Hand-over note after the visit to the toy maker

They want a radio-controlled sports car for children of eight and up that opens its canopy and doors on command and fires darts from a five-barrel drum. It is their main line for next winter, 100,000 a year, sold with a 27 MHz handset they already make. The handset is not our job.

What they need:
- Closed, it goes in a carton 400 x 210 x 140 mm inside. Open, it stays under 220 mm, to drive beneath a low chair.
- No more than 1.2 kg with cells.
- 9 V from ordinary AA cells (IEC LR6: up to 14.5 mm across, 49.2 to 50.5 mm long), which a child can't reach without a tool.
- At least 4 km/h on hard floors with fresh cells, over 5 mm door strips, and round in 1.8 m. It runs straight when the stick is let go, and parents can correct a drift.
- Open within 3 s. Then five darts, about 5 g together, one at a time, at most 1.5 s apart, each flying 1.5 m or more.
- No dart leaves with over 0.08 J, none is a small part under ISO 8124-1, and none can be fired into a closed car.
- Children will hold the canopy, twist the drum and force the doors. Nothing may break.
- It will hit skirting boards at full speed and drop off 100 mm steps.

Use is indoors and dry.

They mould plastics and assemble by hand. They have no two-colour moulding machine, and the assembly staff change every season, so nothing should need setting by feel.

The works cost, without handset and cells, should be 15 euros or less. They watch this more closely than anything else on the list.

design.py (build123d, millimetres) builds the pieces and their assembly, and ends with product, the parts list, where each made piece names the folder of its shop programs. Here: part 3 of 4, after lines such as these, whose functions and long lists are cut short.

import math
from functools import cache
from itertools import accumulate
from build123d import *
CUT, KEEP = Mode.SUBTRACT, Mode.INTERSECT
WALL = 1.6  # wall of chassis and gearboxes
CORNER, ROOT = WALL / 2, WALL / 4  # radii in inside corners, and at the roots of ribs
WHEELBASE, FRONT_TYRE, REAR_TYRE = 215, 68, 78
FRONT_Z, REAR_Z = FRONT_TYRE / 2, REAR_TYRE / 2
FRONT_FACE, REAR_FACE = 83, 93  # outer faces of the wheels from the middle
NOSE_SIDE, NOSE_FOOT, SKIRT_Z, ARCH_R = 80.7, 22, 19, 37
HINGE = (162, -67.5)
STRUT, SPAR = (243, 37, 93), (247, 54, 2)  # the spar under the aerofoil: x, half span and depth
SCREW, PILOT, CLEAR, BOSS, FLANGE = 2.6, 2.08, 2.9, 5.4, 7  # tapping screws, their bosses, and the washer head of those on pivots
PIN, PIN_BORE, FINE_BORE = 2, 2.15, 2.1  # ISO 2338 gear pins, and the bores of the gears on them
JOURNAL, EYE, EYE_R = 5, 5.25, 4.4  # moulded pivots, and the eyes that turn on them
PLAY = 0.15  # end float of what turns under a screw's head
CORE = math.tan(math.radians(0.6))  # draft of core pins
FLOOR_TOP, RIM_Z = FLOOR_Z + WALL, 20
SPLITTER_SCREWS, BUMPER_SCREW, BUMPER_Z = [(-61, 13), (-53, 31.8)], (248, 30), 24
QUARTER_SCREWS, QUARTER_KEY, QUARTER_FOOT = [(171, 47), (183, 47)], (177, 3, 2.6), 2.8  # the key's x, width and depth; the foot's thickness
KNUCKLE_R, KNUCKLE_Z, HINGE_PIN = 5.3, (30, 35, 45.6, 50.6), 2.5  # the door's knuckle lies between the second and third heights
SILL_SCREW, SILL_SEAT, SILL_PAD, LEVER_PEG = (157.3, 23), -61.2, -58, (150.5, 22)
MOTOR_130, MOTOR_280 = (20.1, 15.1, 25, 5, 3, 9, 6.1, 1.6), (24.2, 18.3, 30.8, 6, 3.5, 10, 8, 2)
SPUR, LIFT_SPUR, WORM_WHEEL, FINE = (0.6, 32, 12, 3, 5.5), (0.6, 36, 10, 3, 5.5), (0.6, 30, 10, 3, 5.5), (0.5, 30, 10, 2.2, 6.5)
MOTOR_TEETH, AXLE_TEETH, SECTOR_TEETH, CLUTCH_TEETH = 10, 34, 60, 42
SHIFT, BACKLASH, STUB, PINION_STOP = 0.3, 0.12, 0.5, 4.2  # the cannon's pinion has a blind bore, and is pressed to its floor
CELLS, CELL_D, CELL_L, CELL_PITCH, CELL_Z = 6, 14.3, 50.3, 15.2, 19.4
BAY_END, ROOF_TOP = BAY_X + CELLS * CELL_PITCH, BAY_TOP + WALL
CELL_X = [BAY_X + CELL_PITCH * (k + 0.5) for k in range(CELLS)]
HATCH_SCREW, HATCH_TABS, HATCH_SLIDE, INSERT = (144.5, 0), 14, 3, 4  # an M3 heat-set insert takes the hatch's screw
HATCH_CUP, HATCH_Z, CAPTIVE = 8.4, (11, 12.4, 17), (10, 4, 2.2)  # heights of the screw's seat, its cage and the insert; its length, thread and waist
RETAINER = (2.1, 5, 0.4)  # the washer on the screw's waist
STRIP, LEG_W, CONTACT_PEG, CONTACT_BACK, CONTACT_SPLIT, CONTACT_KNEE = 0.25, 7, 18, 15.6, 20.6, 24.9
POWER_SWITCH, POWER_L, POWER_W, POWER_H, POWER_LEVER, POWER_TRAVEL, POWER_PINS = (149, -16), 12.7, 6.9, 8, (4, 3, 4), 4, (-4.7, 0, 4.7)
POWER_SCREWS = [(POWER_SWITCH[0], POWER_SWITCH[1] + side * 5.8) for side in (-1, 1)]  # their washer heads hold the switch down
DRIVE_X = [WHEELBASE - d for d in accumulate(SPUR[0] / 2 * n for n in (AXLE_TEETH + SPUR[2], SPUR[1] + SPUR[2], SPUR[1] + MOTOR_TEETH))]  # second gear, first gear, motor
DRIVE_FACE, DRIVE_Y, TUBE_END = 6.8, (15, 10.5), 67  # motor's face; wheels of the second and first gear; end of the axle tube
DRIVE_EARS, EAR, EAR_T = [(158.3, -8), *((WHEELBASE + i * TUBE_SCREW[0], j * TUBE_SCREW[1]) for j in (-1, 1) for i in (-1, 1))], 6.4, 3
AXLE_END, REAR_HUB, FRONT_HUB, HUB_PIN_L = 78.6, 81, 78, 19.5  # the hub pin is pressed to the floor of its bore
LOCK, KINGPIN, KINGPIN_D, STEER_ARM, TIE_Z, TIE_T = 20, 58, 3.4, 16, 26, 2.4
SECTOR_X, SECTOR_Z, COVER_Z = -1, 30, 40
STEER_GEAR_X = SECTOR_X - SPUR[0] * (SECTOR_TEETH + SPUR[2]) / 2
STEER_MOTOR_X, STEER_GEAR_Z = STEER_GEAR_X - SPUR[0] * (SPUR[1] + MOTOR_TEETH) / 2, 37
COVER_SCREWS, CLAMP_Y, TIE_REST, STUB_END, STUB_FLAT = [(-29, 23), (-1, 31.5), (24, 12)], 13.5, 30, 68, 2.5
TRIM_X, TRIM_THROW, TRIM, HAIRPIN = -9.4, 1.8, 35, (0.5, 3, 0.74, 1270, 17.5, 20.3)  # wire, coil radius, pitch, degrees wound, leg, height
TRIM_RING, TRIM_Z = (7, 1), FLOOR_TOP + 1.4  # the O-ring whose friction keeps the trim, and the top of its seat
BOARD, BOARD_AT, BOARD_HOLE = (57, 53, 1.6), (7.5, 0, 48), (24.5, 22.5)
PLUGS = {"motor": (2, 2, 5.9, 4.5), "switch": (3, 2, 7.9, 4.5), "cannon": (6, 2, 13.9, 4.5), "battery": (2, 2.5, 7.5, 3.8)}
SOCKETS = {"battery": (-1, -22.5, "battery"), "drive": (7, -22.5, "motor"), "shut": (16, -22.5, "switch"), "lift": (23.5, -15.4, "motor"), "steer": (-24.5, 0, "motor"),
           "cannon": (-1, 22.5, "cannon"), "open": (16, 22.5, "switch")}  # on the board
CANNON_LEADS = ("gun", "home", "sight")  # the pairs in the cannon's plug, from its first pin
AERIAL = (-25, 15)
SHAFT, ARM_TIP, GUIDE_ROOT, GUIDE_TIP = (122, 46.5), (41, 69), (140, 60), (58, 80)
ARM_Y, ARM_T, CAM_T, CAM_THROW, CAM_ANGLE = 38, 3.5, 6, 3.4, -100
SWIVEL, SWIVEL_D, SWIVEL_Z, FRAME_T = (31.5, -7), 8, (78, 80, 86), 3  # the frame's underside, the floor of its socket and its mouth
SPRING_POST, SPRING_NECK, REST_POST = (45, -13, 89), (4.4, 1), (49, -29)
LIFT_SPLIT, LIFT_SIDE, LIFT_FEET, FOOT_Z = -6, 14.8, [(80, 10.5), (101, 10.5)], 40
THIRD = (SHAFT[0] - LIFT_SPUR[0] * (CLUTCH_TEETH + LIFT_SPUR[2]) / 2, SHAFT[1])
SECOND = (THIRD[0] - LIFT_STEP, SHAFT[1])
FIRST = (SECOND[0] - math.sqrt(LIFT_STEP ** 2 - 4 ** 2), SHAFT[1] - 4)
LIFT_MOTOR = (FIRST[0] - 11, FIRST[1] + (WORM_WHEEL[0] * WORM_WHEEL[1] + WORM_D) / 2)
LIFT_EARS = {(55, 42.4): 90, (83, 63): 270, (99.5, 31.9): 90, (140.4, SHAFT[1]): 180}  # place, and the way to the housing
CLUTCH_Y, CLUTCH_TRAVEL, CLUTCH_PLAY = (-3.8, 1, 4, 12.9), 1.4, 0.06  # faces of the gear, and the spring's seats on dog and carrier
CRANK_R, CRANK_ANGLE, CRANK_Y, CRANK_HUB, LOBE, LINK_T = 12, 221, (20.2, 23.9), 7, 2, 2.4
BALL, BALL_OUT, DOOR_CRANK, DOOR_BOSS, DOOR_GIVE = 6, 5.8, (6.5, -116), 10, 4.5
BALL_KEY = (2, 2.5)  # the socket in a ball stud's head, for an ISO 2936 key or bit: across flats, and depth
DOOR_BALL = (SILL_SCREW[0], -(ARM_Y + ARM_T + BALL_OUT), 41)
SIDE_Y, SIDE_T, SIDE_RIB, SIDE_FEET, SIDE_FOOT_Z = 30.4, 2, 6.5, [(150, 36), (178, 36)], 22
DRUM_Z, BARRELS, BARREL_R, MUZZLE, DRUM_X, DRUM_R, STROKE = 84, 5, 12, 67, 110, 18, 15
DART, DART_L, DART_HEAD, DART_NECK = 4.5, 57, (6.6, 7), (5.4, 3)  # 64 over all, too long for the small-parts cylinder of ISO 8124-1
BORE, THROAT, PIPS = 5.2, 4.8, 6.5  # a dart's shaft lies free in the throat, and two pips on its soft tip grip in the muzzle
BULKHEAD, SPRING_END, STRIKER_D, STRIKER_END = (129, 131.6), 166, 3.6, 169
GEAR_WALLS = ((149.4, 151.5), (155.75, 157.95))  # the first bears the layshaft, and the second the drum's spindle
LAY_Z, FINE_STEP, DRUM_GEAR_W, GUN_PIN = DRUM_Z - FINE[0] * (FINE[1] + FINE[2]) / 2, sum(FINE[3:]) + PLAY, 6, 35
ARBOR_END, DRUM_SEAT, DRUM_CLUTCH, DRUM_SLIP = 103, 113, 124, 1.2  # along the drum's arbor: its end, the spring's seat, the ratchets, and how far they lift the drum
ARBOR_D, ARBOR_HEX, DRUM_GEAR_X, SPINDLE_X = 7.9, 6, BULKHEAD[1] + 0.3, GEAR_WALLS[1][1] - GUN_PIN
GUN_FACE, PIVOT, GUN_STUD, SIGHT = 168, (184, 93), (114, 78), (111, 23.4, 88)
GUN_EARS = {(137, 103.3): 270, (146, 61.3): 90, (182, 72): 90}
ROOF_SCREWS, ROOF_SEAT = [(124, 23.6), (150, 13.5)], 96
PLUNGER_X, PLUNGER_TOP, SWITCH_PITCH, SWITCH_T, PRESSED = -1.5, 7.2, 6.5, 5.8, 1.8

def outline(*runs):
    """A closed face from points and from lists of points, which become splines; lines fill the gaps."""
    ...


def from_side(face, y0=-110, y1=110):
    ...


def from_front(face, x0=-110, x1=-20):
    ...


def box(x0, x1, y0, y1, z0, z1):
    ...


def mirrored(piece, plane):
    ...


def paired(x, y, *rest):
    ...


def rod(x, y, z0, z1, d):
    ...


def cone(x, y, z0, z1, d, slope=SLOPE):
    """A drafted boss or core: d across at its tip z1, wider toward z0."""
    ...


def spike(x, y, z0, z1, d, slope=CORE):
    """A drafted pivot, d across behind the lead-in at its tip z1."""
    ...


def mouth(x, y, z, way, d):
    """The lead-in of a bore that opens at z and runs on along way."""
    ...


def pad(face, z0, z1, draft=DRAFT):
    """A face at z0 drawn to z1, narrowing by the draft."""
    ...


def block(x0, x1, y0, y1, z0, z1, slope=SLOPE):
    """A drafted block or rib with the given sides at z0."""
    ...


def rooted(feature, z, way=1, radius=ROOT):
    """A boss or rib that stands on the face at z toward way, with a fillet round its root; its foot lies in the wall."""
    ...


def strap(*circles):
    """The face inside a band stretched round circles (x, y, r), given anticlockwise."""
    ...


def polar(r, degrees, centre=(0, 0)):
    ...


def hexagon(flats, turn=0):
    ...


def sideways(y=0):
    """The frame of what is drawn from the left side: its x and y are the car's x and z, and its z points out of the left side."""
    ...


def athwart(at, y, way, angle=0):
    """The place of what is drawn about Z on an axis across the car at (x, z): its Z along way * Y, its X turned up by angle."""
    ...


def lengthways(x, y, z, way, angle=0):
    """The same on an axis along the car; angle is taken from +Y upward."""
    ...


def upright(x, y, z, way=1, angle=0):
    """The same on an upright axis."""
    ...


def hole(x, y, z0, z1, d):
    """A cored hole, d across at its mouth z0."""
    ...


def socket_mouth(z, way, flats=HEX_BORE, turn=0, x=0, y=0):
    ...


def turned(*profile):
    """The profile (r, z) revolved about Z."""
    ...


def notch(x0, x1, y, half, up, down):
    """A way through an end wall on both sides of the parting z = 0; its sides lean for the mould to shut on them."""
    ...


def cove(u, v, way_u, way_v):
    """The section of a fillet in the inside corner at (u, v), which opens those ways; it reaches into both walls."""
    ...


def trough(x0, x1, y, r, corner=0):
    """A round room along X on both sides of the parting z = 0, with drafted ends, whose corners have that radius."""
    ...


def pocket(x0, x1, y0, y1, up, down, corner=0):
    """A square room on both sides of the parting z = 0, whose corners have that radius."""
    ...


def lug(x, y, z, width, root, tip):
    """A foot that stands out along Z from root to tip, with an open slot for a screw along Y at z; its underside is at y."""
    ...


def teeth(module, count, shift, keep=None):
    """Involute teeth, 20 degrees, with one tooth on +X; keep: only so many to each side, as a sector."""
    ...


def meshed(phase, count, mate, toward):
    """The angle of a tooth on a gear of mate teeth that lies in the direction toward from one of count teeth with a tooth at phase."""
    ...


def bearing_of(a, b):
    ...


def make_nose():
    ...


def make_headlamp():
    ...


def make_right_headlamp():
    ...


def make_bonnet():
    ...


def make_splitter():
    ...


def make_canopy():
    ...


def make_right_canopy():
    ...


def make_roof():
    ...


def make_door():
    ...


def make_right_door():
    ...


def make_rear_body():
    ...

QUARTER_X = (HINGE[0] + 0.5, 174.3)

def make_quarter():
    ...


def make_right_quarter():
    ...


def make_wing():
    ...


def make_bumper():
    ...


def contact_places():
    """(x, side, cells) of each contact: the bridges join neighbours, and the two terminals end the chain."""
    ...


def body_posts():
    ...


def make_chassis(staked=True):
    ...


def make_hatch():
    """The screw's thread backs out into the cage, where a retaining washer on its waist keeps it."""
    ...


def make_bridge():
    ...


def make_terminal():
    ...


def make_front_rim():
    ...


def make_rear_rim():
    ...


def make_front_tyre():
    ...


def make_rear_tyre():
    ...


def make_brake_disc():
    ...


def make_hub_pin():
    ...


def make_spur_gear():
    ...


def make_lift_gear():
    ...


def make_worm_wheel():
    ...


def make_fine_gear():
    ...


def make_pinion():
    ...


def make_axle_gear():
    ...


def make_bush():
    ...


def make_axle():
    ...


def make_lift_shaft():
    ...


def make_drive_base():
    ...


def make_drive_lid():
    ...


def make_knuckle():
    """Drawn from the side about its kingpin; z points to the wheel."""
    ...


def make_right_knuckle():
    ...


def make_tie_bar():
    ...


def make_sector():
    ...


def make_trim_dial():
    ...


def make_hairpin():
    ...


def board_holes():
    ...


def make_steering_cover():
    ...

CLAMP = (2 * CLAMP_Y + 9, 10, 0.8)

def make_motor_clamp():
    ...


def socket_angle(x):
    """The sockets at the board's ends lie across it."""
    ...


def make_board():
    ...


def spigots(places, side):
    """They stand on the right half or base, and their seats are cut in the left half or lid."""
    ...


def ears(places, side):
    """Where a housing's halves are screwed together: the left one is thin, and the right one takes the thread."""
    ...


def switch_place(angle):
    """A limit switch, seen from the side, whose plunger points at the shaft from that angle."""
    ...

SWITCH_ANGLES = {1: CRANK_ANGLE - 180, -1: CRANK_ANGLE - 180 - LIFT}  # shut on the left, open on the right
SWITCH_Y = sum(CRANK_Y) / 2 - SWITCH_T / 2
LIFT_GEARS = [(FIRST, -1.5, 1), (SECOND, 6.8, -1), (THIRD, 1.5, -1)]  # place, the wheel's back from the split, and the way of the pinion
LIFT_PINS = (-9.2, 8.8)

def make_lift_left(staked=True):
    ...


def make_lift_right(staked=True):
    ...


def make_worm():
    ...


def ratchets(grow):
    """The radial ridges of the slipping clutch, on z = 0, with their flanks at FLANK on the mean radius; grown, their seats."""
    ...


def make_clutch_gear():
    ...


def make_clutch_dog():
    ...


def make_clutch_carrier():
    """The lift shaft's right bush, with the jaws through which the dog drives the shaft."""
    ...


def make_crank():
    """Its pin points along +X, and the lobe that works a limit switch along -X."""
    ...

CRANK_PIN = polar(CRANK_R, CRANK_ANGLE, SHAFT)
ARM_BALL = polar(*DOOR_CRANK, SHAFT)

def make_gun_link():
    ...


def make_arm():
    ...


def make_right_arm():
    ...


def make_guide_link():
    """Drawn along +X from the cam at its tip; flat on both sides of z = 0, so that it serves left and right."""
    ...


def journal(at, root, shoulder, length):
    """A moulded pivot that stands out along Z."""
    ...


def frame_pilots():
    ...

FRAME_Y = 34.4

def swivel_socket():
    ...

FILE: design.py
def make_frame():
    low, _, top = SWIVEL_Z
    plan = outline((25, 0), (25, -11), (30, -FRAME_Y - 1), (REST_POST[0] + 3, -FRAME_Y - 1), (REST_POST[0] + 3, -26), (39, -17), (39, 0))
    cheek = strap((*ARM_TIP, 4.6), (*GUIDE_TIP, 4.2), (31.5, low + 1, 2))
    ridge = from_front(outline((-FRAME_Y, low + 1), (-FRAME_Y - 0.5, 104), (-60, 104), (-60, 54), (-FRAME_Y - 0.5, 54)), 0, 90)
    with BuildPart() as frame:
        add(sideways() * pad(cheek, FRAME_Y - 0.3, FRAME_Y + 2.3, 0) & ridge)
        add([sideways() * journal(ARM_TIP, FRAME_Y + 2, ARM_Y, ARM_T), sideways() * journal(GUIDE_TIP, FRAME_Y + 2, ARM_Y, CAM_T)])
        add([pad(plan, low, low + FRAME_T, 0), cone(*SWIVEL, low + 1, top, SWIVEL_D + 4), block(36.8, 39, 1, -FRAME_Y + 0.4, low + 1, top) & box(0, 90, 0, -90, 0, 90)])
        add([from_front(cove(-FRAME_Y - 0.05, z, 1, way), x, REST_POST[0] + 2) for x, z, way in ((32, low, -1), (38, low + FRAME_T, 1))])
        add([from_side(cove(x, low + FRAME_T, way, 1), -FRAME_Y + 0.5, y) for x, y, way in ((36.85, 0, -1), (38.95, -18, 1))])
        add([swivel_socket(), *frame_pilots()], mode=CUT)
        mirror(about=Plane.XZ)
    return frame.part


def make_side_frame():
    face, back = SIDE_Y + SIDE_T, SIDE_Y
    feet = [x for x, _ in SIDE_FEET]
    plan = strap((*SHAFT, 7), (feet[0] - 3, SIDE_FOOT_Z + 1.7, 1.6), (feet[1] + 3, SIDE_FOOT_Z + 1.7, 1.6), (*PIVOT, 4.6))
    rib = pad(strap((feet[1] + 3.5, SIDE_FOOT_Z + 1.4, 1), (PIVOT[0] + 2.7, PIVOT[1] - 6, 1)), face - 0.1, face + SIDE_RIB, 0.6)
    with BuildPart() as frame:
        add(pad(plan, back, face, 0))
        add(pad(strap((153, 36, 4), (172, 36, 4), (175, 72, 3), (151, 52, 3)), back, face, 0), mode=CUT)
        add([journal(GUIDE_ROOT, face, ARM_Y, CAM_T), *(lug(x, SIDE_FOOT_Z + 0.04, y, 7, face - 0.5, y + 3.5) for x, y in SIDE_FEET)])
        add([rib, rooted(rib, face, 1, CORNER) & pad(plan, back, face + 1, 0), rooted(cone(*GUIDE_ROOT, face - 0.1, ARM_Y - 0.1, JOURNAL + 2.4), face, 1, CORNER)])
        add([rod(*SHAFT, back, face, 8.8), rod(*PIVOT, back, face, EYE - 0.05), hole(*GUIDE_ROOT, ARM_Y + CAM_T + 0.15, back + 1.2, PILOT)], mode=CUT)
    return frame.part


def make_right_side_frame():
    return mirrored(make_side_frame(), Plane.XY)


def make_door_lever():
    face, post = -SILL_PAD, -DOOR_BALL[1] + BALL_OUT
    ball = DOOR_BALL[::2]
    with BuildPart() as lever:
        add(pad(strap((*LEVER_PEG, 2.6), (*SILL_SCREW, 3.2), (*ball, 3.2)), face - 2.6, face - 0.8, 0))
        add([cone(*SILL_SCREW, face - 0.8, face - DOOR_BOSS, BOSS), rod(*SILL_SCREW, face - 0.8, face, BOSS + 0.6), cone(*ball, face - 0.8, post, BOSS), rod(*ball, face - 0.8, post + 6.6, BOSS)])
        add([rod(*LEVER_PEG, face - 0.8, face, 4), rod(*LEVER_PEG, face, face + 1.1, 2)])
        add([hole(*SILL_SCREW, face, face - DOOR_BOSS, PILOT), hole(*ball, post, post + 6.6, PILOT)], mode=CUT)
    return lever.part


def make_right_door_lever():
    return mirrored(make_door_lever(), Plane.XY)


DOOR_LINK = math.dist(ARM_BALL, DOOR_BALL[::2])


def make_door_link():
    """A socket on the arm's ball, and a closed, grooved slot with five seats on the door's. A forced door snaps its ball from seat to seat and never reaches the slot's end;
    shutting the door against its stop snaps it back. Past 40 degrees the door lifts the link off the ball, and a finger presses it on again."""
    seats, groove = [DOOR_LINK + k * DOOR_GIVE for k in range(-3, 2)], BALL / 2 - 0.15
    middle, run = (seats[0] + seats[-1]) / 2, seats[-1] - seats[0]
    with BuildPart() as link:
        with BuildSketch():
            Circle(BALL / 2 + 1.6)
            Rectangle(seats[0], 4, align=(Align.MIN, Align.CENTER))
            with Locations((middle, 0)):
                SlotCenterToCenter(run, BALL + 3.6)
                SlotCenterToCenter(run, 2 * groove - 0.28, mode=Mode.SUBTRACT)
        extrude(amount=LINK_T / 2, both=True)
        with Locations((middle, 0, 0)):
            Cylinder(groove, run, rotation=(0, 90, 0), mode=Mode.SUBTRACT)
        with Locations([(x, 0, 0) for x in (0, *seats)]):  # the balls snap into these seats
            Sphere(BALL / 2 + 0.03, mode=Mode.SUBTRACT)
            Cylinder(BALL / 2 - 0.11, LINK_T, mode=Mode.SUBTRACT)
    return link.part


# ---------------------------------------------------------------- cannon
FIRE_Z = DRUM_Z + BARREL_R
RAMP_FOOT, RAMP_ANGLE, DRUM_POSE = DRUM_X + 3, 63, 36  # the drum stops half way between two shots
RAMP_BOW = 0.32  # the ramp flattens from 47 to 29 degrees as the spring stiffens, so that a shot takes an even 0.13 N m
HOME_X = STRIKER_END + STROKE - PRESSED + PLUNGER_TOP  # holes of the switch that the cocked striker presses
LAYSHAFT_X = BULKHEAD[1] - 1.55
# Backs of the five double gears: the odd ones run on the layshaft, the even ones on the drum's spindle, and the last behind the middle wall.
FINE_X = [start + FINE_STEP * (k // 2 + 1) for k, start in enumerate([BULKHEAD[1] - 0.05, DRUM_GEAR_X + DRUM_GEAR_W] * 2)] + [GEAR_WALLS[0][1] + FINE_STEP]


def ramp(share):
    """How far the striker is drawn back at that share of the ramp."""
    return STROKE * share * (1 + RAMP_BOW * (1 - share))


@cache
def gun_rooms(wall):
    """The rooms of drum, striker, gears, motor and switch; with wall, the housing round them."""
    d, flats, length, _, tabs, shaft, boss, _ = MOTOR_130
    round_ = lambda x0, x1, z, r, corner=0: trough(x0 - wall, x1 + wall, z, r + wall, corner and corner + wall)
    square = lambda x0, x1, z, half, left, right, corner=0: pocket(x0 - wall, x1 + wall, z - half - wall, z + half + wall, left + wall, right + wall, corner and corner + wall)
    middle, rear = GEAR_WALLS
    bays = lambda end: [(BULKHEAD[1], end)] if wall else [(BULKHEAD[1], middle[0]), (middle[1], rear[0]), (rear[1], end)]
    rooms = [round_(DRUM_X - DRUM_SLIP - 0.3, BULKHEAD[0], DRUM_Z, DRUM_R + 0.45, ROOT), round_(BULKHEAD[0] - 1, BULKHEAD[1] + 1, DRUM_Z, ARBOR_D / 2 + 0.08),
             *(round_(*bay, z, 8.5, 0.6) for z, end in ((DRUM_Z, GUN_FACE - 1.8), (LAY_Z, FINE_X[-1] + 0.3)) for bay in bays(end)),
             round_(middle[0] - 1, middle[1] + 1, DRUM_Z, 3.8), round_(rear[0] - 1, rear[1] + 1, LAY_Z, 3.8),  # the pinions pass the walls
             round_(rear[0] - 1, rear[1] + 1, DRUM_Z, FINE_BORE / 2), round_(LAYSHAFT_X - 0.05, LAYSHAFT_X + GUN_PIN + 0.05, LAY_Z, PIN / 2),
             round_(BULKHEAD[1], SPRING_END + 0.05, FIRE_Z, 3.1), pocket(BULKHEAD[1] + 0.1, GUN_FACE - 2.1, DRUM_Z + 7.5, FIRE_Z, 2 + wall, 2 + wall),
             round_(BULKHEAD[0] - 1, HOME_X - 4, FIRE_Z, STRIKER_D / 2 + 0.1), square(RAMP_FOOT - 1, RAMP_FOOT + STROKE + 4.3, FIRE_Z + 4.3, 4, 1.3, 1.3),
             square(RAMP_FOOT - 1, RAMP_FOOT + STROKE - 0.5, FIRE_Z + 4.3, 4, 1.8, 1.3),  # the falling lug swings aside here, clear of the ramp's drafted end
             round_(GUN_FACE - 3, GUN_FACE, DRUM_Z, boss / 2 + 0.06), square(GUN_FACE - 0.2, GUN_FACE + length + 0.2, DRUM_Z, flats / 2 + 0.1, d / 2 + 0.02, d / 2 + 0.02, CORNER),
             square(GUN_FACE + length - 4, GUN_FACE + length + tabs + 1.5, DRUM_Z, 3.3, 8, 8, CORNER),
             square(HOME_X - 5.15, HOME_X + 1.65, FIRE_Z, SWITCH_T / 2 + 0.14, 6.42 + PLUNGER_X, 6.42 - PLUNGER_X)]
    ways = [trough(DRUM_X - 5, DRUM_X + 1, DRUM_Z, DRUM_R - 1.1), notch(GUN_FACE + length, GUN_FACE + length + 8, DRUM_Z, 1.25, 7.5, 7.5), notch(HOME_X, HOME_X + 8, FIRE_Z, 1.45, 4.2, 7.2)]
    return rooms if wall else rooms + ways


def sight_bore():
    return Solid.make_cylinder(1.53, 40.4, Plane((SIGHT[0] - 40, SIGHT[2], -SIGHT[1]), z_dir=(1, 0, 0)))


def motor_way():
    """The right half's cradle is open behind, so that the motor slides into mesh."""
    d, flats, length = MOTOR_130[:3]
    cradle = pocket(GUN_FACE + length - 4, GUN_FACE + length + 2.5, DRUM_Z - flats / 2 - 0.1, DRUM_Z + flats / 2 + 0.1, 1, d / 2 + 0.02, CORNER)
    return cradle + notch(GUN_FACE + length + 0.6, GUN_FACE + length + 9, DRUM_Z, flats / 2 + 0.6, 1, d / 2 + 0.05)

def gun_half(side):
    trunnion = SIDE_Y + SIDE_T + PLAY
    with BuildPart() as half:
        add(gun_rooms(WALL))
        add(ears(GUN_EARS, side))
        add([cone(*PIVOT, 0, side * (SIDE_Y - 0.1), JOURNAL + 1.8, CORE), spike(*PIVOT, side * (SIDE_Y - 0.1), side * trunnion, JOURNAL - 0.05)])
        add([cone(*GUN_STUD, side * 10, side * (CRANK_Y[1] - 0.05), JOURNAL + 2), spike(*GUN_STUD, side * 20, side * (CRANK_Y[1] + LINK_T + 0.3), JOURNAL - 0.05)])
        add([lug(x, ROOF_SEAT - 2.06, side * y, 7, 0, side * (y + 3.2)) for x, y in ROOF_SCREWS])
        if side < 0:
            add(motor_way(), mode=CUT)
            add(block(SIGHT[0] - 2.4, SIGHT[0] + 0.4, SIGHT[2] - 3.4, SIGHT[2] + 3.4, -10, -SIGHT[1] - 3.2))  # holder of the sight
            add(sight_bore(), mode=CUT)
        add(box(90, 210, 40, 120, 0, side * 40), mode=KEEP)
        add(gun_rooms(0), mode=CUT)
        add(hole(*GUN_STUD, side * (CRANK_Y[1] + LINK_T + 0.3), side * 19.6, PILOT), mode=CUT)
        add(hole(*PIVOT, side * trunnion, side * 12.5, PILOT), mode=CUT)
        add(spigots(GUN_EARS, side), mode=CUT if side > 0 else Mode.ADD)
        add([rod(x, y, 0, 4, CLEAR) if side > 0 else hole(x, y, 1, -6, PILOT) for x, y in GUN_EARS], mode=CUT)
    return half.part


def make_gun_left():
    return gun_half(1)


def make_gun_right():
    return gun_half(-1)


def drum_well():
    """The room for the clutch's spring and screw, round the sleeve on which the drum slides."""
    floor = DRUM_CLUTCH - DRUM_X - 2.2
    return cone(0, 0, -14, floor, 14.2, CORE) - cone(0, 0, floor, DRUM_SEAT - DRUM_X, 8.4)


def make_drum():
    """Drawn about Z, which points to the tail, with the front of its flange at z = 0 and a barrel on +X."""
    foot, front, seat, hub = (x - DRUM_X for x in (RAMP_FOOT, MUZZLE, DRUM_SEAT, DRUM_CLUTCH))
    ring = turned((DRUM_R - 2.2, 2), (DRUM_R, 2), (DRUM_R - 0.35, foot + STROKE + 1), (DRUM_R - 1.9, foot + STROKE + 1))
    spoke = lambda degrees, z: [(*polar(r, degrees), z) for r in (DRUM_R - 4, DRUM_R + 2)]
    steps = [4 + RAMP_ANGLE * k / 6 for k in range(7)]
    wedge = Solid.make_loft([Wire.make_polygon(spoke(a, 1) + spoke(a, foot + ramp(k / 6))[::-1]) for k, a in enumerate(steps)])
    last = steps[-1]
    cliff = Solid.make_loft([Wire.make_polygon(spoke(last, z) + spoke(last + lean, z)[::-1]) for z, lean in ((1, 0.95), (foot + STROKE, 0.3))], ruled=True)
    with BuildPart() as drum:
        add([rod(0, 0, 0, 2, 2 * DRUM_R), ring & rod(0, 0, 0, foot, 50)])
        add([Rot(0, 0, 72 * k) * ((wedge + cliff) & ring) for k in range(BARRELS)])
        add([cone(0, 0, 2, hub, 17.6), cone(0, 0, 0, -14, 17.2, CORE), *(Pos(0, 0, hub) * ridge for ridge in ratchets(0))])  # the hub, and the ring that ties the barrels
        for k in range(BARRELS):
            x, y = polar(BARREL_R, 72 * k)
            add([cone(x, y, 0, front + 5, 8.2, CORE), cone(x, y, front + 5, front, 7.9, CORE)])
            add([cone(x, y, front, 0.4, BORE, CORE), Pos(x, y) * turned((0, 0.4), (BORE / 2, 0.4), (THROAT / 2, 1), (THROAT / 2, 2), (0, 2))], mode=CUT)
        add(drum_well(), mode=CUT)
        add([cone(0, 0, hub, seat, JOURNAL + 0.3, CORE), mouth(0, 0, hub, -1, JOURNAL + 0.5)], mode=CUT)
    return drum.part


def make_drum_gear():
    """The gear with the drum's arbor: journal, hexagon and post. Drawn about Z, which points to the tail, with the front of its teeth at z = 0."""
    shoulder, clutch, end, floor = (x - DRUM_GEAR_X for x in (BULKHEAD[0] - PLAY, DRUM_CLUTCH, ARBOR_END, SPINDLE_X))
    with BuildPart() as gear:
        add(pad(teeth(FINE[0], FINE[1], -SHIFT), 0, DRUM_GEAR_W, 0))
        add(cone(0, 0, DRUM_GEAR_W, 2, 10.4) - cone(0, 0, 2, DRUM_GEAR_W, 5.4), mode=CUT)
        add([rod(0, 0, -0.2, 0, 10), cone(0, 0, 0, shoulder, ARBOR_D, CORE), pad(hexagon(ARBOR_HEX), shoulder, clutch + 0.2, 0.6), spike(0, 0, clutch + 0.2, end, JOURNAL - 0.05)])
        add([rod(0, 0, floor, DRUM_GEAR_W, PIN - 0.04), mouth(0, 0, DRUM_GEAR_W, -1, PIN), hole(0, 0, end, floor - 1.5, PILOT)], mode=CUT)
    return gear.part


def make_drum_ratchet():
    """Sits on the arbor's hexagon and turns the drum, which rides up out of its seats at 0.29 N m if it is held or twisted."""
    back = BULKHEAD[0] - PLAY - DRUM_CLUTCH
    with BuildPart() as ratchet:
        add([rod(0, 0, 0, 3, 18), cone(0, 0, 3, back, 10)])
        add([*ratchets(CLUTCH_PLAY), pad(hexagon(ARBOR_HEX + 0.08), back, 0, 0.6), socket_mouth(back, -1, ARBOR_HEX + 0.08)], mode=CUT)
    return ratchet.part


def make_striker():
    """Drawn at rest along X, with its lug toward +Y."""
    along = lambda x0, x1, d: Solid.make_cylinder(d / 2, x1 - x0, Plane((x0, 0, 0), z_dir=(1, 0, 0)))
    nose, x = RAMP_FOOT, RAMP_FOOT + 1.1
    with BuildPart() as striker:
        add([along(nose, STRIKER_END, STRIKER_D), along(BULKHEAD[1] + 0.05, BULKHEAD[1] + 1.6, 5.6)])
        add(Solid.extrude(Plane.XZ.location * strap((x, 0, 1.1), (x + 1.6, 0, 1.1)), (0, DRUM_R - BARREL_R + 2.1, 0)))
    return striker.part


def make_dart():
    """The stiff shaft, drawn about Z with the back of the head at z = 0; a knob on its spigot keys the tip."""
    neck = DART_NECK[1]
    with BuildPart() as dart:
        add(turned((0, DART_L), (DART / 2 - 0.3, DART_L), (DART / 2, DART_L - 0.6), (DART / 2, neck), (1.4, neck), (1.4, -2), (1.9, -2.4), (1.9, -3.6), (1.3, -4.2), (0, -4.2)))
    return dart.part


def make_dart_tip():
    (d, length), (neck, deep) = DART_HEAD, DART_NECK
    with BuildPart() as tip:
        add(turned((0, deep), (neck / 2 - 0.3, deep), (neck / 2, deep - 0.5), (neck / 2, 0), (d / 2, 0), [(d / 2, -length + 3), (d / 2 - 0.9, -length + 0.9), (0, -length)]))
        with Locations([(side * (PIPS / 2 - 0.9), 0, deep / 2 - 0.1) for side in (-1, 1)]):
            Sphere(0.9)
        add(make_dart(), mode=CUT)
    return tip.part


# Coil springs: wire, outside diameter, working coils, free length, fitted length.
COCKED = 9.15  # how far the ramp has drawn the striker back
CLUTCH_SPRING = (1.2, 10.9, 2.5, 11, CLUTCH_Y[3] - CLUTCH_Y[2])  # 19 to 29 N; it is short, so that jaws and teeth stay engaged while the gearbox is open
DRUM_SPRING = (0.8, 7, 5, 15.5, DRUM_SEAT - ARBOR_END)  # 19 to 23 N
STRIKER_SPRING = (0.5, 5.6, 26, 46, SPRING_END - BULKHEAD[1] - 1.6 - COCKED)  # 2.4 to 5.2 N
CANOPY_SPRING = (0.6, 6.8, 16, 22.6, -2 * SPRING_POST[1] + SPRING_NECK[0] + 1.2)  # lengths over its loops, which lie round the posts' necks; it pulls with 3 to 4 N


def coil(wire, outer, _coils, _free, fitted):
    with BuildPart() as spring:
        with BuildSketch():
            Circle(outer / 2)
            Circle(outer / 2 - wire, mode=Mode.SUBTRACT)
        extrude(amount=fitted)
    return spring.part


def make_clutch_spring():
    return coil(*CLUTCH_SPRING)


def make_striker_spring():
    return coil(*STRIKER_SPRING)


def make_drum_spring():
    return coil(*DRUM_SPRING)


def make_canopy_spring():
    wire, outer, _, _, fitted = CANOPY_SPRING
    with BuildPart() as spring:
        add(Pos(0, 0, outer - wire) * coil(wire, outer, 0, 0, fitted - 2 * (outer - wire)))
        for z, way in ((outer / 2, 1), (fitted - outer / 2, -1)):
            with Locations((0, 0, z)):
                Torus((outer - wire) / 2, wire / 2, rotation=(90, 0, 0))
            with Locations((0, 0, z + way * (outer - wire) / 2)):
                Cylinder(wire / 2 - 0.02, outer - wire, rotation=(0, 90, 0))
    return spring.part


# ---------------------------------------------------------------- bought parts
def motor_can(d, flats, length, cap, tabs, _shaft, boss, boss_h):
    """The can's front is at z = 0, and its flats face Y."""
    with BuildPart() as motor:
        add([rod(0, 0, cap - length, 0, d) & box(-d, d, -flats / 2, flats / 2, -length, 0), rod(0, 0, -length, cap - length, d - 1) & box(-d, d, 0.5 - flats / 2, flats / 2 - 0.5, -length, 0)])
        fillet(motor.faces().sort_by(Axis.Z)[-1].edges(), 0.9)
        add([rod(0, 0, 0, boss_h, boss), rod(0, 0, -length - tabs / 2, -length, boss)] + [box(s * d / 3 - 0.2, s * d / 3 + 0.2, -1, 1, -length - tabs, -length) for s in (-1, 1)])
        add(rod(0, 0, -boss_h - 1, boss_h, PIN + 0.04), mode=CUT)
    return motor.part


def motor_shaft(*size):
    with BuildPart() as shaft:
        add(rod(0, 0, -size[7] - 0.9, size[5], PIN))
        chamfer(shaft.edges().group_by(Axis.Z)[-1], 0.2)
    return shaft.part


def tapping_screw(length, flange=0):
    with BuildPart() as screw:
        add(turned((0, -length), (0.25, -length), (SCREW / 2, 2.08 - length), (SCREW / 2, 0), (2.45, 0), (2.45, 1.25), (1.65, 2.16), (0, 2.16)))
        if flange:
            add(rod(0, 0, 0, 0.6, flange))
        add([box(-1.3, 1.3, -0.3, 0.3, 1, 3), box(-0.3, 0.3, -1.3, 1.3, 1, 3)], mode=CUT)
    return screw.part


def machine_screw(length):
    with BuildPart() as screw:
        add(turned((0, -length), (1.15, -length), (1.5, 0.36 - length), (1.5, 0), (2.8, 0), (2.8, 1.08), (1.6, 2.4), (0, 2.4)))
        add([box(-1.4, 1.4, -0.35, 0.35, 1, 3), box(-0.35, 0.35, -1.4, 1.4, 1, 3)], mode=CUT)
    return screw.part


def make_captive_screw():
    length, thread, waist = CAPTIVE
    with BuildPart() as screw:
        add(machine_screw(length))
        add(turned((waist / 2, 0), (2, 0), (2, thread - length - 0.5), (waist / 2, thread - length + 0.4)), mode=CUT)
    return screw.part


def make_retainer():
    bore, outer, t = RETAINER
    with BuildPart() as washer:
        add(turned((bore / 2, 0), (outer / 2, 0), (outer / 2, t), (bore / 2, t)))
    return washer.part


def suppressor(d, _flats, length, _cap, tabs, *_):
    """A disc capacitor behind a motor's end cap, with its leads on the tags."""
    z = -length - tabs / 2 - 1.1
    with BuildPart() as part:
        with Locations((0, -1.25, z)):
            Cylinder(1.75, 1.8)
            Cylinder(0.25, 2 * d / 3 + 0.6, rotation=(0, 90, 0))
    return part.part


def make_insert():
    with BuildPart() as insert:
        add(turned((1.5, 0), (INSERT / 2, 0), (INSERT / 2, -4), (1.5, -4)))
    return insert.part


def make_washer():
    with BuildPart() as washer:
        add(turned((1.6, 0), (3.5, 0), (3.5, 0.5), (1.6, 0.5)))
    return washer.part


def dowel(d, length):
    with BuildPart() as pin:
        add(rod(0, 0, 0, length, d))
        chamfer(pin.edges().filter_by(GeomType.CIRCLE), d / 10)
    return pin.part


def make_hinge_pin():
    with BuildPart() as pin:
        add(dowel(HINGE_PIN, 18))
        add([rod(0, 0, 0, 18, HINGE_PIN - 0.6), box(0, 2, -0.1, 0.1, 0, 18)], mode=CUT)
    return pin.part


def make_o_ring():
    with BuildPart() as ring:
        Torus(sum(TRIM_RING) / 2, TRIM_RING[1] / 2)
    return ring.part


def make_ball_stud():
    with BuildPart() as stud:
        add([turned((0, -6), (0.25, -6), (SCREW / 2, -4), (SCREW / 2, 0), (SCREW / 2, BALL_OUT), (0, BALL_OUT)), pad(hexagon(4.5), 0, 1.2, 0)])
        with Locations((0, 0, BALL_OUT)):
            Sphere(BALL / 2)
        add(pad(hexagon(BALL_KEY[0]), BALL_OUT + BALL / 2 - BALL_KEY[1], BALL_OUT + BALL, 0), mode=CUT)
    return stud.part


def make_cell():
    with BuildPart() as cell:
        add(turned((0, 0), (6.75, 0), (CELL_D / 2, 0.5), (CELL_D / 2, 48.6), (6.75, 49.1), (2.55, 49.1), (2.55, CELL_L), (0, CELL_L)))
    return cell.part


def make_led():
    with BuildPart() as led:
        add([turned((0, 0), (1.9, 0), (1.9, 1), (1.5, 1), [(1.5, 3.66), (1.06, 4.72), (0, 5.16)]), box(-1.5, -1, -0.25, 0.25, -4, 0), box(1, 1.5, -0.25, 0.25, -4, 0)])
    return led.part


def make_switch():
    with BuildPart() as case:
        add(box(-6.4, 6.4, -1.5, 5, 0, SWITCH_T))
        chamfer(case.edges().filter_by(Axis.Z), 0.4)
        add([box(x - 0.25, x + 0.25, -5, -1.5, 2.3, 3.5) for x in (-5.08, 0, 5.08)])
        add([rod(k * SWITCH_PITCH / 2, 0, 0, SWITCH_T, 2) for k in (-1, 1)], mode=CUT)
        add(Solid.make_cylinder(0.85, 3.5, Plane((PLUNGER_X, 1.7, SWITCH_T / 2), z_dir=(0, 1, 0))), mode=CUT)
    return case.part


def make_plunger():
    with BuildPart() as plunger:
        add(Solid.make_cylinder(0.8, PLUNGER_TOP - 3.8, Plane((PLUNGER_X, 3.8, SWITCH_T / 2), z_dir=(0, 1, 0))))
        fillet(plunger.edges().group_by(Axis.Y)[-1], 0.7)
    return plunger.part


def make_power_switch():
    """Its back is at z = 0, and its pins point to -Z."""
    with BuildPart() as body:
        with Locations((0, 0, POWER_H / 2)):
            Box(POWER_L - 0.4, POWER_W - 0.4, POWER_H)
            with Locations((0, 0, 0.4)):
                Box(POWER_L, POWER_W, POWER_H - 0.8)
            with Locations((0, 0, POWER_H / 2)):
                Box(POWER_LEVER[0] + POWER_TRAVEL + 0.2, POWER_LEVER[1] + 0.2, 2, mode=Mode.SUBTRACT)
        with Locations([(x, 0, -1.2) for x in POWER_PINS]):
            Box(1.2, 0.4, 4)
    return body.part


def make_power_lever():
    with BuildPart() as lever:
        with Locations((-POWER_TRAVEL / 2, 0, POWER_H - 0.95)):
            Box(*POWER_LEVER[:2], POWER_LEVER[2] + 0.95, align=(Align.CENTER, Align.CENTER, Align.MIN))
    return lever.part


def board_socket(ways, pitch, length, depth):
    """An upright JST PH or EH header, with its key slot."""
    x, y, key = length / 2, depth / 2, (ways - 1) * pitch / 2 - 0.45
    with BuildPart() as body:
        add(box(-x, x, -y, y, 0, 6))
        add([box(0.5 - x, x - 0.5, 0.5 - y, y - 0.5, 1.5, 6), box(-key, key, -y, 0.5 - y, 2.5, 6)], mode=CUT)
    return body.part


def plug(ways, pitch, length, depth):
    """Its plug, as it sits in the socket."""
    x, y, key = length / 2 - 0.05, depth / 2 - 0.05, (ways - 1) * pitch / 2 - 0.5
    with BuildPart() as body:
        add([box(0.44 - x, x - 0.44, 0.44 - y, y - 0.44, 1.5, 6.05), box(-x, x, -y, y, 6.05, 8), box(-key, key, -y, 0.5 - y, 2.6, 6.05)])
    return body.part


# ---------------------------------------------------------------- places
SIDES = {"left": -1, "right": 1}
AXLE_ANGLE = 90  # a spoke stands upright


def train(phase, counts, centres):
    """The angle of a tooth on each gear of a train, from the output back; counts are (driven, driving) teeth."""
    phases = [phase]
    for (count, mate), here, there in zip(counts, centres, centres[1:]):
        phases.append(meshed(phases[-1], count, mate, bearing_of(here, there)))
    return phases


DRIVE_AT = [(x, REAR_Z) for x in (WHEELBASE, *DRIVE_X)]
DRIVE_MESH = [(AXLE_TEETH, SPUR[2]), (SPUR[1], SPUR[2]), (SPUR[1], MOTOR_TEETH)]
STEER_MESH = [(SECTOR_TEETH, SPUR[2]), (SPUR[1], MOTOR_TEETH)]
LIFT_MESH = [(CLUTCH_TEETH, LIFT_SPUR[2]), LIFT_SPUR[1:3], (LIFT_SPUR[1], WORM_WHEEL[2])]
GUN_AT = [(0, LAY_Z if k % 2 else DRUM_Z) for k in range(7)]  # drum gear, five double gears, pinion
GUN_MESH = [FINE[1:3]] * 6
DRIVE_PHASE = train(AXLE_ANGLE, DRIVE_MESH, DRIVE_AT)
STEER_PHASE = train(180, STEER_MESH, [(x, 0) for x in (SECTOR_X, STEER_GEAR_X, STEER_MOTOR_X)])
LIFT_PHASE = train(CRANK_ANGLE, LIFT_MESH, [SHAFT, THIRD, SECOND, FIRST])
GUN_PHASE = train(90 - DRUM_POSE, GUN_MESH, GUN_AT)
WORM_PHASE = WORM_WHEEL[1] * (LIFT_PHASE[-1] - 90) - 90
MOTOR_PLACES = {"steer": upright(STEER_MOTOR_X, 0, COVER_Z + WALL, -1), "lift": lengthways(LIFT_MOTOR[0], LIFT_SPLIT, LIFT_MOTOR[1], 1), "gun": lengthways(GUN_FACE, 0, DRUM_Z, -1)}
DRIVE_MOTOR = athwart(DRIVE_AT[3], DRIVE_FACE, 1)
SWITCH_PLACES = {"shut": sideways() * switch_place(SWITCH_ANGLES[1]) * Pos(0, 0, SWITCH_Y), "open": sideways() * switch_place(SWITCH_ANGLES[-1]) * Pos(0, 0, -SWITCH_Y - SWITCH_T),
                 "home": upright(HOME_X, -PLUNGER_X, FIRE_Z - SWITCH_T / 2, 1, 90)}
POWER_PLACE = upright(*POWER_SWITCH, FLOOR_TOP + POWER_H, -1, 180)  # switched on
BOARD_TOP = BOARD_AT[2] + BOARD[2]
SOCKET_PLACES = {name: upright(BOARD_AT[0] + x, y, BOARD_TOP, 1, socket_angle(x)) for name, (x, y, _) in SOCKETS.items()}
PLUG_PLACES = {kind: [place for name, place in SOCKET_PLACES.items() if SOCKETS[name][2] == kind] for kind in PLUGS}
LED_PLACE = lengthways(SIGHT[0] + 1.4, *SIGHT[1:], -1)
BARREL_AT = [polar(BARREL_R, GUN_PHASE[0] + 72 * k, (0, DRUM_Z)) for k in range(BARRELS)]
CLAMP_Z = COVER_Z + WALL + MOTOR_130[2]
SPRING_Z = SPRING_POST[2] + SPRING_NECK[1] / 2


def down(points, z):
    return [upright(x, y, z) for x, y in points]


SCREWS = {"lift": [athwart(at, LIFT_SPLIT - EAR_T, -1) for at in LIFT_EARS], "gun": [athwart(at, -EAR_T, -1) for at in GUN_EARS],
          "lift feet": down(LIFT_FEET, FOOT_Z + 2.08), "side feet": down([p for foot in SIDE_FEET for p in paired(*foot)], SIDE_FOOT_Z + 2.1),
          "cover": down([p for screw in COVER_SCREWS for p in paired(*screw)], COVER_Z + WALL), "clamp": down(paired(STEER_MOTOR_X, CLAMP_Y), CLAMP_Z + CLAMP[2]),
          "board": down(board_holes(), BOARD_TOP), "splitter": down([p for screw in SPLITTER_SCREWS for p in paired(*screw)], NOSE_FOOT), "bumper": down(paired(*BUMPER_SCREW), BUMPER_Z + 2),
          "quarters": [upright(x, y, RIM_Z + QUARTER_FOOT - CORE * (x - sum(QUARTER_X) / 2)) for screw in QUARTER_SCREWS for x, y in paired(*screw)],
          "tail": [upright(x, y, z - 2, -1) for x, y, z in body_posts()[4:]],
          "wing": [upright(x, y, z - 3.5, -1) for x, y, z in paired(*STRUT)], "roof": [upright(x, y, ROOF_SEAT - 2.08, -1) for at in ROOF_SCREWS for x, y in paired(*at)]}
LONG_SCREWS = {"drive": down(DRIVE_EARS, REAR_Z + EAR_T), "nose": [upright(x, y, z - 2, -1) for x, y, z in body_posts()[:4]],
               **{f"{hand} door": [athwart(SILL_SCREW, -side * SILL_SEAT, side)] for hand, side in SIDES.items()}}
PIVOT_SCREWS = {"cranks": [athwart(CRANK_PIN, side * (CRANK_Y[1] + LINK_T + 0.3), side) for side in SIDES.values()],
                "studs": [athwart(GUN_STUD, side * (CRANK_Y[1] + LINK_T + 0.3), side) for side in SIDES.values()],
                "arms": [athwart(ARM_TIP, side * (ARM_Y + ARM_T + PLAY), side) for side in SIDES.values()],
                "tips": [athwart(GUIDE_TIP, side * (ARM_Y + CAM_T + PLAY), side) for side in SIDES.values()],
                "roots": [athwart(GUIDE_ROOT, side * (ARM_Y + CAM_T + PLAY), side) for side in SIDES.values()],
                "swivels": [upright(x, y, SWIVEL_Z[0] - PLAY, -1) for x, y in paired(SWIVEL[0], -SWIVEL[1])],
                "spring": [upright(x, y, z, -1) for x, y, z in paired(SPRING_POST[0], -SPRING_POST[1], SPRING_POST[2])], "switch": down(POWER_SCREWS, FLOOR_TOP + POWER_H),
                "trunnions": [athwart(PIVOT, side * (SIDE_Y + SIDE_T + PLAY), side) for side in SIDES.values()], "drum": [lengthways(ARBOR_END, 0, DRUM_Z, -1)]}
SHAFT_ENDS = [athwart(DRIVE_AT[0], side * REAR_HUB, side) for side in SIDES.values()] + [athwart(SHAFT, side * (ARM_Y + ARM_T), side) for side in SIDES.values()]
FRONT_WHEELS = [athwart((0, FRONT_Z), side * FRONT_FACE, side, AXLE_ANGLE) for side in SIDES.values()]
REAR_WHEELS = [athwart(DRIVE_AT[0], side * REAR_FACE, side, AXLE_ANGLE) for side in SIDES.values()]


# ---------------------------------------------------------------- harness
def spot(place, *point):
    return list((place * Pos(*point)).position)


def wire(colour, d, *runs):
    """A lead through the points of each run, (body, points); at each point it follows the arc through its neighbours."""
    bodies, points = zip(*((body, Vector(*point)) for body, run in runs for point in run))
    steps = [(b - a) / (b - a).length ** 2 for a, b in zip(points, points[1:])]
    ways = [(before + after).normalized() for before, after in zip(steps[:1] + steps, steps + steps[-1:])]
    return {"d": d, "finish": f"{colour} plastic", "through": [[body, [round(v, 2) for v in point], [round(v, 3) for v in way]] for body, point, way in zip(bodies, points, ways)]}


def from_plug(name, side):
    """Where the first (-1) or second (1) lead of a pair leaves its plug; 0 is between them."""
    socket_name, first = ("cannon", 2 * CANNON_LEADS.index(name)) if name in CANNON_LEADS else (name, 0)
    ways, pitch, _, _ = PLUGS[SOCKETS[socket_name][2]]
    return [spot(SOCKET_PLACES[socket_name], pitch * (first + 1 + (side - ways) / 2), 0, z) for z in (8, 8.5)]


def gutter(name, lane):
    """Back over the board, and down into the gutter beside the battery bay."""
    x, y, _ = from_plug(name, 0)[0]
    side, high, out, low = math.copysign(1, y), 65 + 2.3 * lane, 31.5 + 2.6 * (lane % 2), 13.4 + 2.4 * (lane // 2)
    return [(x + 8, y, high), (36 + lane, y, high - 1), (42 + 2.4 * lane, side * (out - 5), 54), (45 + 2.4 * lane, side * out, 30), *((x, side * out, low) for x in (62, 63, 100, 137, 138))]


def leads(name, d, route, ends, body="chassis", carried=()):
    """A red and a black lead side by side from a plug: along the route, on with the moving body, and each to its own end."""
    beside = lambda points, k: [[v + k * d * 0.4 for v in point] for point in points]
    return [wire(colour, d, ("chassis", from_plug(name, k) + beside(route, k)), (body, beside(carried, k) + end)) for colour, k, end in zip(("red", "black"), (-1, 1), ends)]


def motor_tags(name):
    return [[spot(MOTOR_PLACES[name], k * MOTOR_130[0] / 3, 0, -sum(MOTOR_130[2:5:2]) - more) for more in (5, 4, 0)] for k in (-1, 1)]


def switch_tags(name, *pins):
    return [[spot(SWITCH_PLACES[name], x, y, SWITCH_T / 2) for y in (-5.5, -5)] for x in pins]


def harness():
    (sx, sy), tag_z, motor_x = POWER_SWITCH, FLOOR_TOP + POWER_H + 3.2, DRIVE_X[2]
    way_y, strip = DRIVE_FACE - MOTOR_280[2] - 2.4, ROOF_TOP + STRIP + 0.6
    to_cannon = lambda k: [(146 + 1.5 * k, 29 - k, 19 + k), (152 + 2.4 * k, 27, 42), (168 + 2.4 * k, 25 - k, 60 - 2 * k)]
    return [
        wire("red", 1.2, ("chassis", [(CELL_X[-1] + 2.8, -CONTACT_PEG, strip), (BAY_END + 6, sy - 3, strip + 1), (sx + 3, sy, tag_z + 6), (sx + POWER_PINS[2], sy, tag_z)])),
        wire("red", 1.2, ("chassis", from_plug("battery", -1) + gutter("battery", 2) + [(144, -29, 18), (148, -22, 24), (sx, sy - 0.5, tag_z)])),
        wire("black", 1.2, ("chassis", from_plug("battery", 1) + [(14, -20, 71), (36, -21, 70), (44, -22, 52), (45, -21, 35), (CELL_X[0] - 2.8, -CONTACT_PEG, strip)])),
        *leads("drive", 1.2, gutter("drive", 1) + [(146, -30, 16), (152, -27, 26), (156, way_y, 37), (163, way_y, REAR_Z)],
               [[(motor_x - MOTOR_280[0] / 3 - 0.2, way_y, REAR_Z - 0.5)], [(motor_x - 6, way_y - 0.6, REAR_Z + 2), (motor_x + 3, way_y - 0.6, REAR_Z + 2), (motor_x + MOTOR_280[0] / 3, way_y, REAR_Z + 1)]]),
        *leads("steer", 1, [], [[(-19, -5, 66), (-25, -5, 69), (STEER_MOTOR_X + MOTOR_130[0] / 3, -1, CLAMP_Z + 2.4)], [(-21, 4, 68), (-34, 6, 70), (STEER_MOTOR_X - MOTOR_130[0] / 3, 1, CLAMP_Z + 2.4)]]),
        *leads("lift", 1, [], [[(26, -15, 64), (21, -11, 59), (28, -10, 55), (34, -11.3, LIFT_MOTOR[1]), *motor_tags("lift")[0][2:]], [(30, -9, 65), (27, -3, 62), (29, 0, 56), *motor_tags("lift")[1]]]),
        *leads("shut", 1, gutter("shut", 0) + [(144, -29, 18), (147, -27, 34), (152, -24, 55), (146, -22, 64)], switch_tags("shut", 0, -5.08)),
        *leads("open", 1, gutter("open", 0) + [(144, 29, 16), (146, 24, 26), (142, 23, 29.5)], switch_tags("open", -5.08, 0)),  # its common tag lies over a cell contact, and is sleeved
        *leads("sight", 1, gutter("sight", 1) + to_cannon(0), [[spot(LED_PLACE, k * 1.25, 0, z) for z in (-8, -4)] for k in (-1, 1)], "cannon", [(176, 22, 78), (166, 22, 86), (135, SIGHT[1], SIGHT[2] - 1)]),
        *leads("home", 1, gutter("home", 2) + to_cannon(1) + [(203, 16, 72)], switch_tags("home", -5.08, 0), "cannon", [(208, 3, 88), (204, -1, FIRE_Z - 1)]),
        *leads("gun", 1, gutter("gun", 3) + to_cannon(2) + [(204, 8, 62)], motor_tags("gun"), "cannon", [(211.5, 0, 76)]),
        wire("white", 1, ("chassis", [(BOARD_AT[0] + AERIAL[0], AERIAL[1], BOARD_TOP), (BOARD_AT[0] + AERIAL[0], AERIAL[1], 62), (-6, 17, 73), (14, 17, 74), (36, 20, 73), (52, 22, 60), (60, 26, 38), (96, 26, 35)]))]


def copies(piece, *numbers):
    return [f"{piece}-{n}" for n in numbers]


def numbered(piece, groups):
    """The names of the copies in each group of places."""
    ends = [0, *accumulate(len(places) for places in groups.values())]
    return {key: copies(piece, *range(first + 1, last + 1)) for key, first, last in zip(groups, ends, ends[1:])}


if __name__ == "__main__":
    screw, pivot_screw, long_screw = tapping_screw(8), tapping_screw(6, FLANGE), tapping_screw(12)
    spur_gear, lift_gear, fine_gear, motor_pinion, bush = make_spur_gear(), make_lift_gear(), make_fine_gear(), make_pinion(), make_bush()
    front_rim, rear_rim, front_tyre, rear_tyre, disc, hub_pin = make_front_rim(), make_rear_rim(), make_front_tyre(), make_rear_tyre(), make_brake_disc(), make_hub_pin()
    bridge, terminal, cell, dart, switch, plunger = make_bridge(), make_terminal(), make_cell(), make_dart(), make_switch(), make_plunger()
    crank, gun_link, guide_link, door_link, ball_stud = make_crank(), make_gun_link(), make_guide_link(), make_door_link(), make_ball_stud()
    can, shaft, washer, axle_screw = motor_can(*MOTOR_130), motor_shaft(*MOTOR_130), make_washer(), machine_screw(8)
    socket_of, plug_of = ({kind: shape(*size) for kind, size in PLUGS.items()} for shape in (board_socket, plug))
    dart_tip, capacitor = make_dart_tip(), suppressor(*MOTOR_130)
    drive_pin, steering_pin, lift_pin, hinge_pin = dowel(PIN, 14), dowel(PIN, 20), dowel(PIN, 18), make_hinge_pin()
    assembly = Compound(children=[
        Location() * make_chassis(),  # Chassis-1
        Location() * make_hatch(),  # Battery hatch-1
        upright(*HATCH_SCREW, HATCH_Z[2], -1) * make_insert(),  # Insert-1
        upright(*HATCH_SCREW, HATCH_Z[0], -1) * make_captive_screw(),  # Hatch screw-1
        upright(*HATCH_SCREW, HATCH_Z[1]) * make_retainer(),  # Retaining washer-1
        *[upright(x, 0, ROOF_TOP, 1, 90 - 90 * side) * bridge for x, side, cells in contact_places() if cells == 2],  # Bridge contact
        *[upright(x, 0, ROOF_TOP, 1, 90 - 90 * side) * terminal for x, side, cells in contact_places() if cells == 1],  # End contact
        *[athwart((x, CELL_Z), -(-1) ** k * CELL_L / 2, (-1) ** k, 90) * cell for k, x in enumerate(CELL_X)],  # Cell
        POWER_PLACE * make_power_switch(),  # Power switch-1
        POWER_PLACE * make_power_lever(),  # Power slider-1
        Location(BOARD_AT) * make_board(),  # Board-1
        *[place * socket_of["motor"] for place in PLUG_PLACES["motor"]],  # Socket
        *[place * plug_of["motor"] for place in PLUG_PLACES["motor"]],  # Plug
        *[place * socket_of["switch"] for place in PLUG_PLACES["switch"]],  # Three-way socket
        *[place * plug_of["switch"] for place in PLUG_PLACES["switch"]],  # Three-way plug
        SOCKET_PLACES["cannon"] * socket_of["cannon"],  # Six-way socket-1
        SOCKET_PLACES["cannon"] * plug_of["cannon"],  # Six-way plug-1
        SOCKET_PLACES["battery"] * socket_of["battery"],  # Supply socket-1
        SOCKET_PLACES["battery"] * plug_of["battery"],  # Supply plug-1

        Location() * make_nose(),  # Nose-1
        Location() * make_bonnet(),  # Bonnet-1
        Location() * make_headlamp(),  # Left headlamp-1
        Location() * make_right_headlamp(),  # Right headlamp-1
        Location() * make_splitter(),  # Splitter-1
        Location() * make_canopy(),  # Left canopy-1
        Location() * make_right_canopy(),  # Right canopy-1
        Location() * make_roof(),  # Roof-1
        Location() * make_door(),  # Left door-1
        Location() * make_right_door(),  # Right door-1
        Location() * make_quarter(),  # Left quarter-1
        Location() * make_right_quarter(),  # Right quarter-1
        *[upright(x, y, KNUCKLE_Z[0] + 1) * hinge_pin for x, y in paired(HINGE[0], -HINGE[1])],  # Hinge pin
        Location() * make_rear_body(),  # Rear body-1
        Location() * make_wing(),  # Wing-1
        Location() * make_bumper(),  # Bumper-1

        upright(0, 0, REAR_Z) * make_drive_base(),  # Drive gearbox base-1
        upright(0, 0, REAR_Z) * make_drive_lid(),  # Drive gearbox lid-1
        DRIVE_MOTOR * motor_can(*MOTOR_280),  # Drive motor-1
        DRIVE_MOTOR * motor_shaft(*MOTOR_280),  # Drive rotor-1

        DRIVE_MOTOR * suppressor(*MOTOR_280),  # Drive capacitor-1
        *[place * motor_pinion for place in (athwart(DRIVE_AT[3], DRIVE_Y[1] - 1, 1, DRIVE_PHASE[3]), upright(STEER_MOTOR_X, 0, STEER_GEAR_Z + 1, -1, STEER_PHASE[2]))],  # Pinion
        *[place * spur_gear for place in (*(athwart(DRIVE_AT[k], DRIVE_Y[k - 1], 1, DRIVE_PHASE[k]) for k in (1, 2)), upright(STEER_GEAR_X, 0, STEER_GEAR_Z, -1, STEER_PHASE[1]))],  # Spur gear
        *[athwart(DRIVE_AT[k], DRIVE_Y[k - 1] - 3, 1) * drive_pin for k in (1, 2)],  # Drive pin
        athwart(DRIVE_AT[0], DRIVE_Y[0] + 3.75, 1, AXLE_ANGLE) * make_axle_gear(),  # Axle gear-1
        athwart(DRIVE_AT[0], 0, 1, AXLE_ANGLE) * make_axle(),  # Rear axle-1
        *[place * bush for place in (*(athwart(DRIVE_AT[0], side * TUBE_END, -side, AXLE_ANGLE) for side in SIDES.values()), athwart(SHAFT, -LIFT_SIDE, -1, CRANK_ANGLE))],  # Bush
        *[place * rear_rim for place in REAR_WHEELS],  # Rear rim
        *[place * rear_tyre for place in REAR_WHEELS],  # Rear tyre
        *[place * washer for place in SHAFT_ENDS],  # Washer
        *[place * Pos(0, 0, 0.5) * axle_screw for place in SHAFT_ENDS],  # Shaft screw

        sideways(-KINGPIN) * make_knuckle(),  # Left knuckle-1
        sideways(KINGPIN) * make_right_knuckle(),  # Right knuckle-1
        *[athwart((0, FRONT_Z), side * (STUB_END - 2.9), side, 90 + 90 * side) * disc for side in SIDES.values()],  # Brake disc
        *[place * front_rim for place in FRONT_WHEELS],  # Front rim
        *[place * front_tyre for place in FRONT_WHEELS],  # Front tyre
        *[athwart((0, FRONT_Z), side * (FRONT_HUB + PLAY), side) * hub_pin for side in SIDES.values()],  # Hub pin
        upright(-STEER_ARM, 0, TIE_Z) * make_tie_bar(),  # Tie bar-1
        upright(SECTOR_X, 0, SECTOR_Z) * make_sector(),  # Steering sector-1
        *[upright(x, 0, COVER_Z - 17) * steering_pin for x in (SECTOR_X, STEER_GEAR_X)],  # Steering pin
        upright(TRIM_X, 0, TRIM_Z) * make_trim_dial(),  # Trim dial-1
        upright(TRIM_X, 0, FLOOR_TOP + TRIM_RING[1] / 2) * make_o_ring(),  # Friction ring-1
        upright(SECTOR_X, 0, HAIRPIN[5]) * make_hairpin(),  # Centring spring-1
        upright(0, 0, COVER_Z) * make_steering_cover(),  # Steering cover-1
        upright(STEER_MOTOR_X, 0, CLAMP_Z, 1, 90) * make_motor_clamp(),  # Motor clamp-1
        *[place * can for place in MOTOR_PLACES.values()],  # Motor
        *[place * shaft for place in MOTOR_PLACES.values()],  # Rotor
        *[place * capacitor for place in MOTOR_PLACES.values()],  # Capacitor

        sideways(LIFT_SPLIT) * make_lift_left(),  # Lift gearbox left-1
        sideways(LIFT_SPLIT) * make_lift_right(),  # Lift gearbox right-1
        lengthways(LIFT_MOTOR[0] + 2, LIFT_SPLIT, LIFT_MOTOR[1], 1, WORM_PHASE) * make_worm(),  # Worm-1
        athwart(FIRST, LIFT_SPLIT - LIFT_GEARS[0][1], -1, LIFT_PHASE[3]) * make_worm_wheel(),  # Worm wheel-1
        *[athwart(at, LIFT_SPLIT - back, -way, phase) * lift_gear for (at, back, way), phase in zip(LIFT_GEARS[1:], LIFT_PHASE[2:0:-1])],  # Lift gear
        *[athwart(at, LIFT_SPLIT - LIFT_PINS[0], -1) * lift_pin for at, _, _ in LIFT_GEARS],  # Lift pin
        athwart(SHAFT, CLUTCH_Y[1], 1, CRANK_ANGLE) * make_clutch_gear(),  # Clutch gear-1
        athwart(SHAFT, CLUTCH_Y[1], 1, CRANK_ANGLE) * make_clutch_dog(),  # Clutch dog-1
        athwart(SHAFT, LIFT_SIDE, 1, CRANK_ANGLE) * make_clutch_carrier(),  # Clutch carrier-1
        athwart(SHAFT, CLUTCH_Y[2], 1) * make_clutch_spring(),  # Clutch spring-1
        athwart(SHAFT, 0, 1, CRANK_ANGLE) * make_lift_shaft(),  # Lift shaft-1
        *[athwart(SHAFT, side * CRANK_Y[0], side, CRANK_ANGLE) * crank for side in SIDES.values()],  # Crank
        *[athwart(CRANK_PIN, side * (CRANK_Y[1] + PLAY), side, bearing_of(CRANK_PIN, GUN_STUD)) * gun_link for side in SIDES.values()],  # Cannon link
        *[place * switch for place in SWITCH_PLACES.values()],  # Switch
        *[place * Pos(0, -PRESSED * (name == "shut")) * plunger for name, place in SWITCH_PLACES.items()],  # Plunger
        sideways() * make_side_frame(),  # Left side frame-1
        sideways() * make_right_side_frame(),  # Right side frame-1
        sideways() * make_arm(),  # Left arm-1
        sideways() * make_right_arm(),  # Right arm-1
        *[athwart(GUIDE_TIP, side * (ARM_Y + CAM_T / 2), -1, bearing_of(GUIDE_TIP, GUIDE_ROOT)) * guide_link for side in SIDES.values()],  # Guide link
        Location() * make_frame(),  # Canopy frame-1
        athwart((SPRING_POST[0], SPRING_Z), -CANOPY_SPRING[4] / 2, 1) * make_canopy_spring(),  # Canopy spring-1
        sideways() * make_door_lever(),  # Left door lever-1
        sideways() * make_right_door_lever(),  # Right door lever-1
        *[athwart(at, side * (way * BALL_OUT - DOOR_BALL[1]), -way * side) * ball_stud for at, way in ((ARM_BALL, -1), (DOOR_BALL[::2], 1)) for side in SIDES.values()],  # Ball stud
        *[athwart(ARM_BALL, -side * DOOR_BALL[1], -1, bearing_of(ARM_BALL, DOOR_BALL[::2])) * door_link for side in SIDES.values()],  # Door link
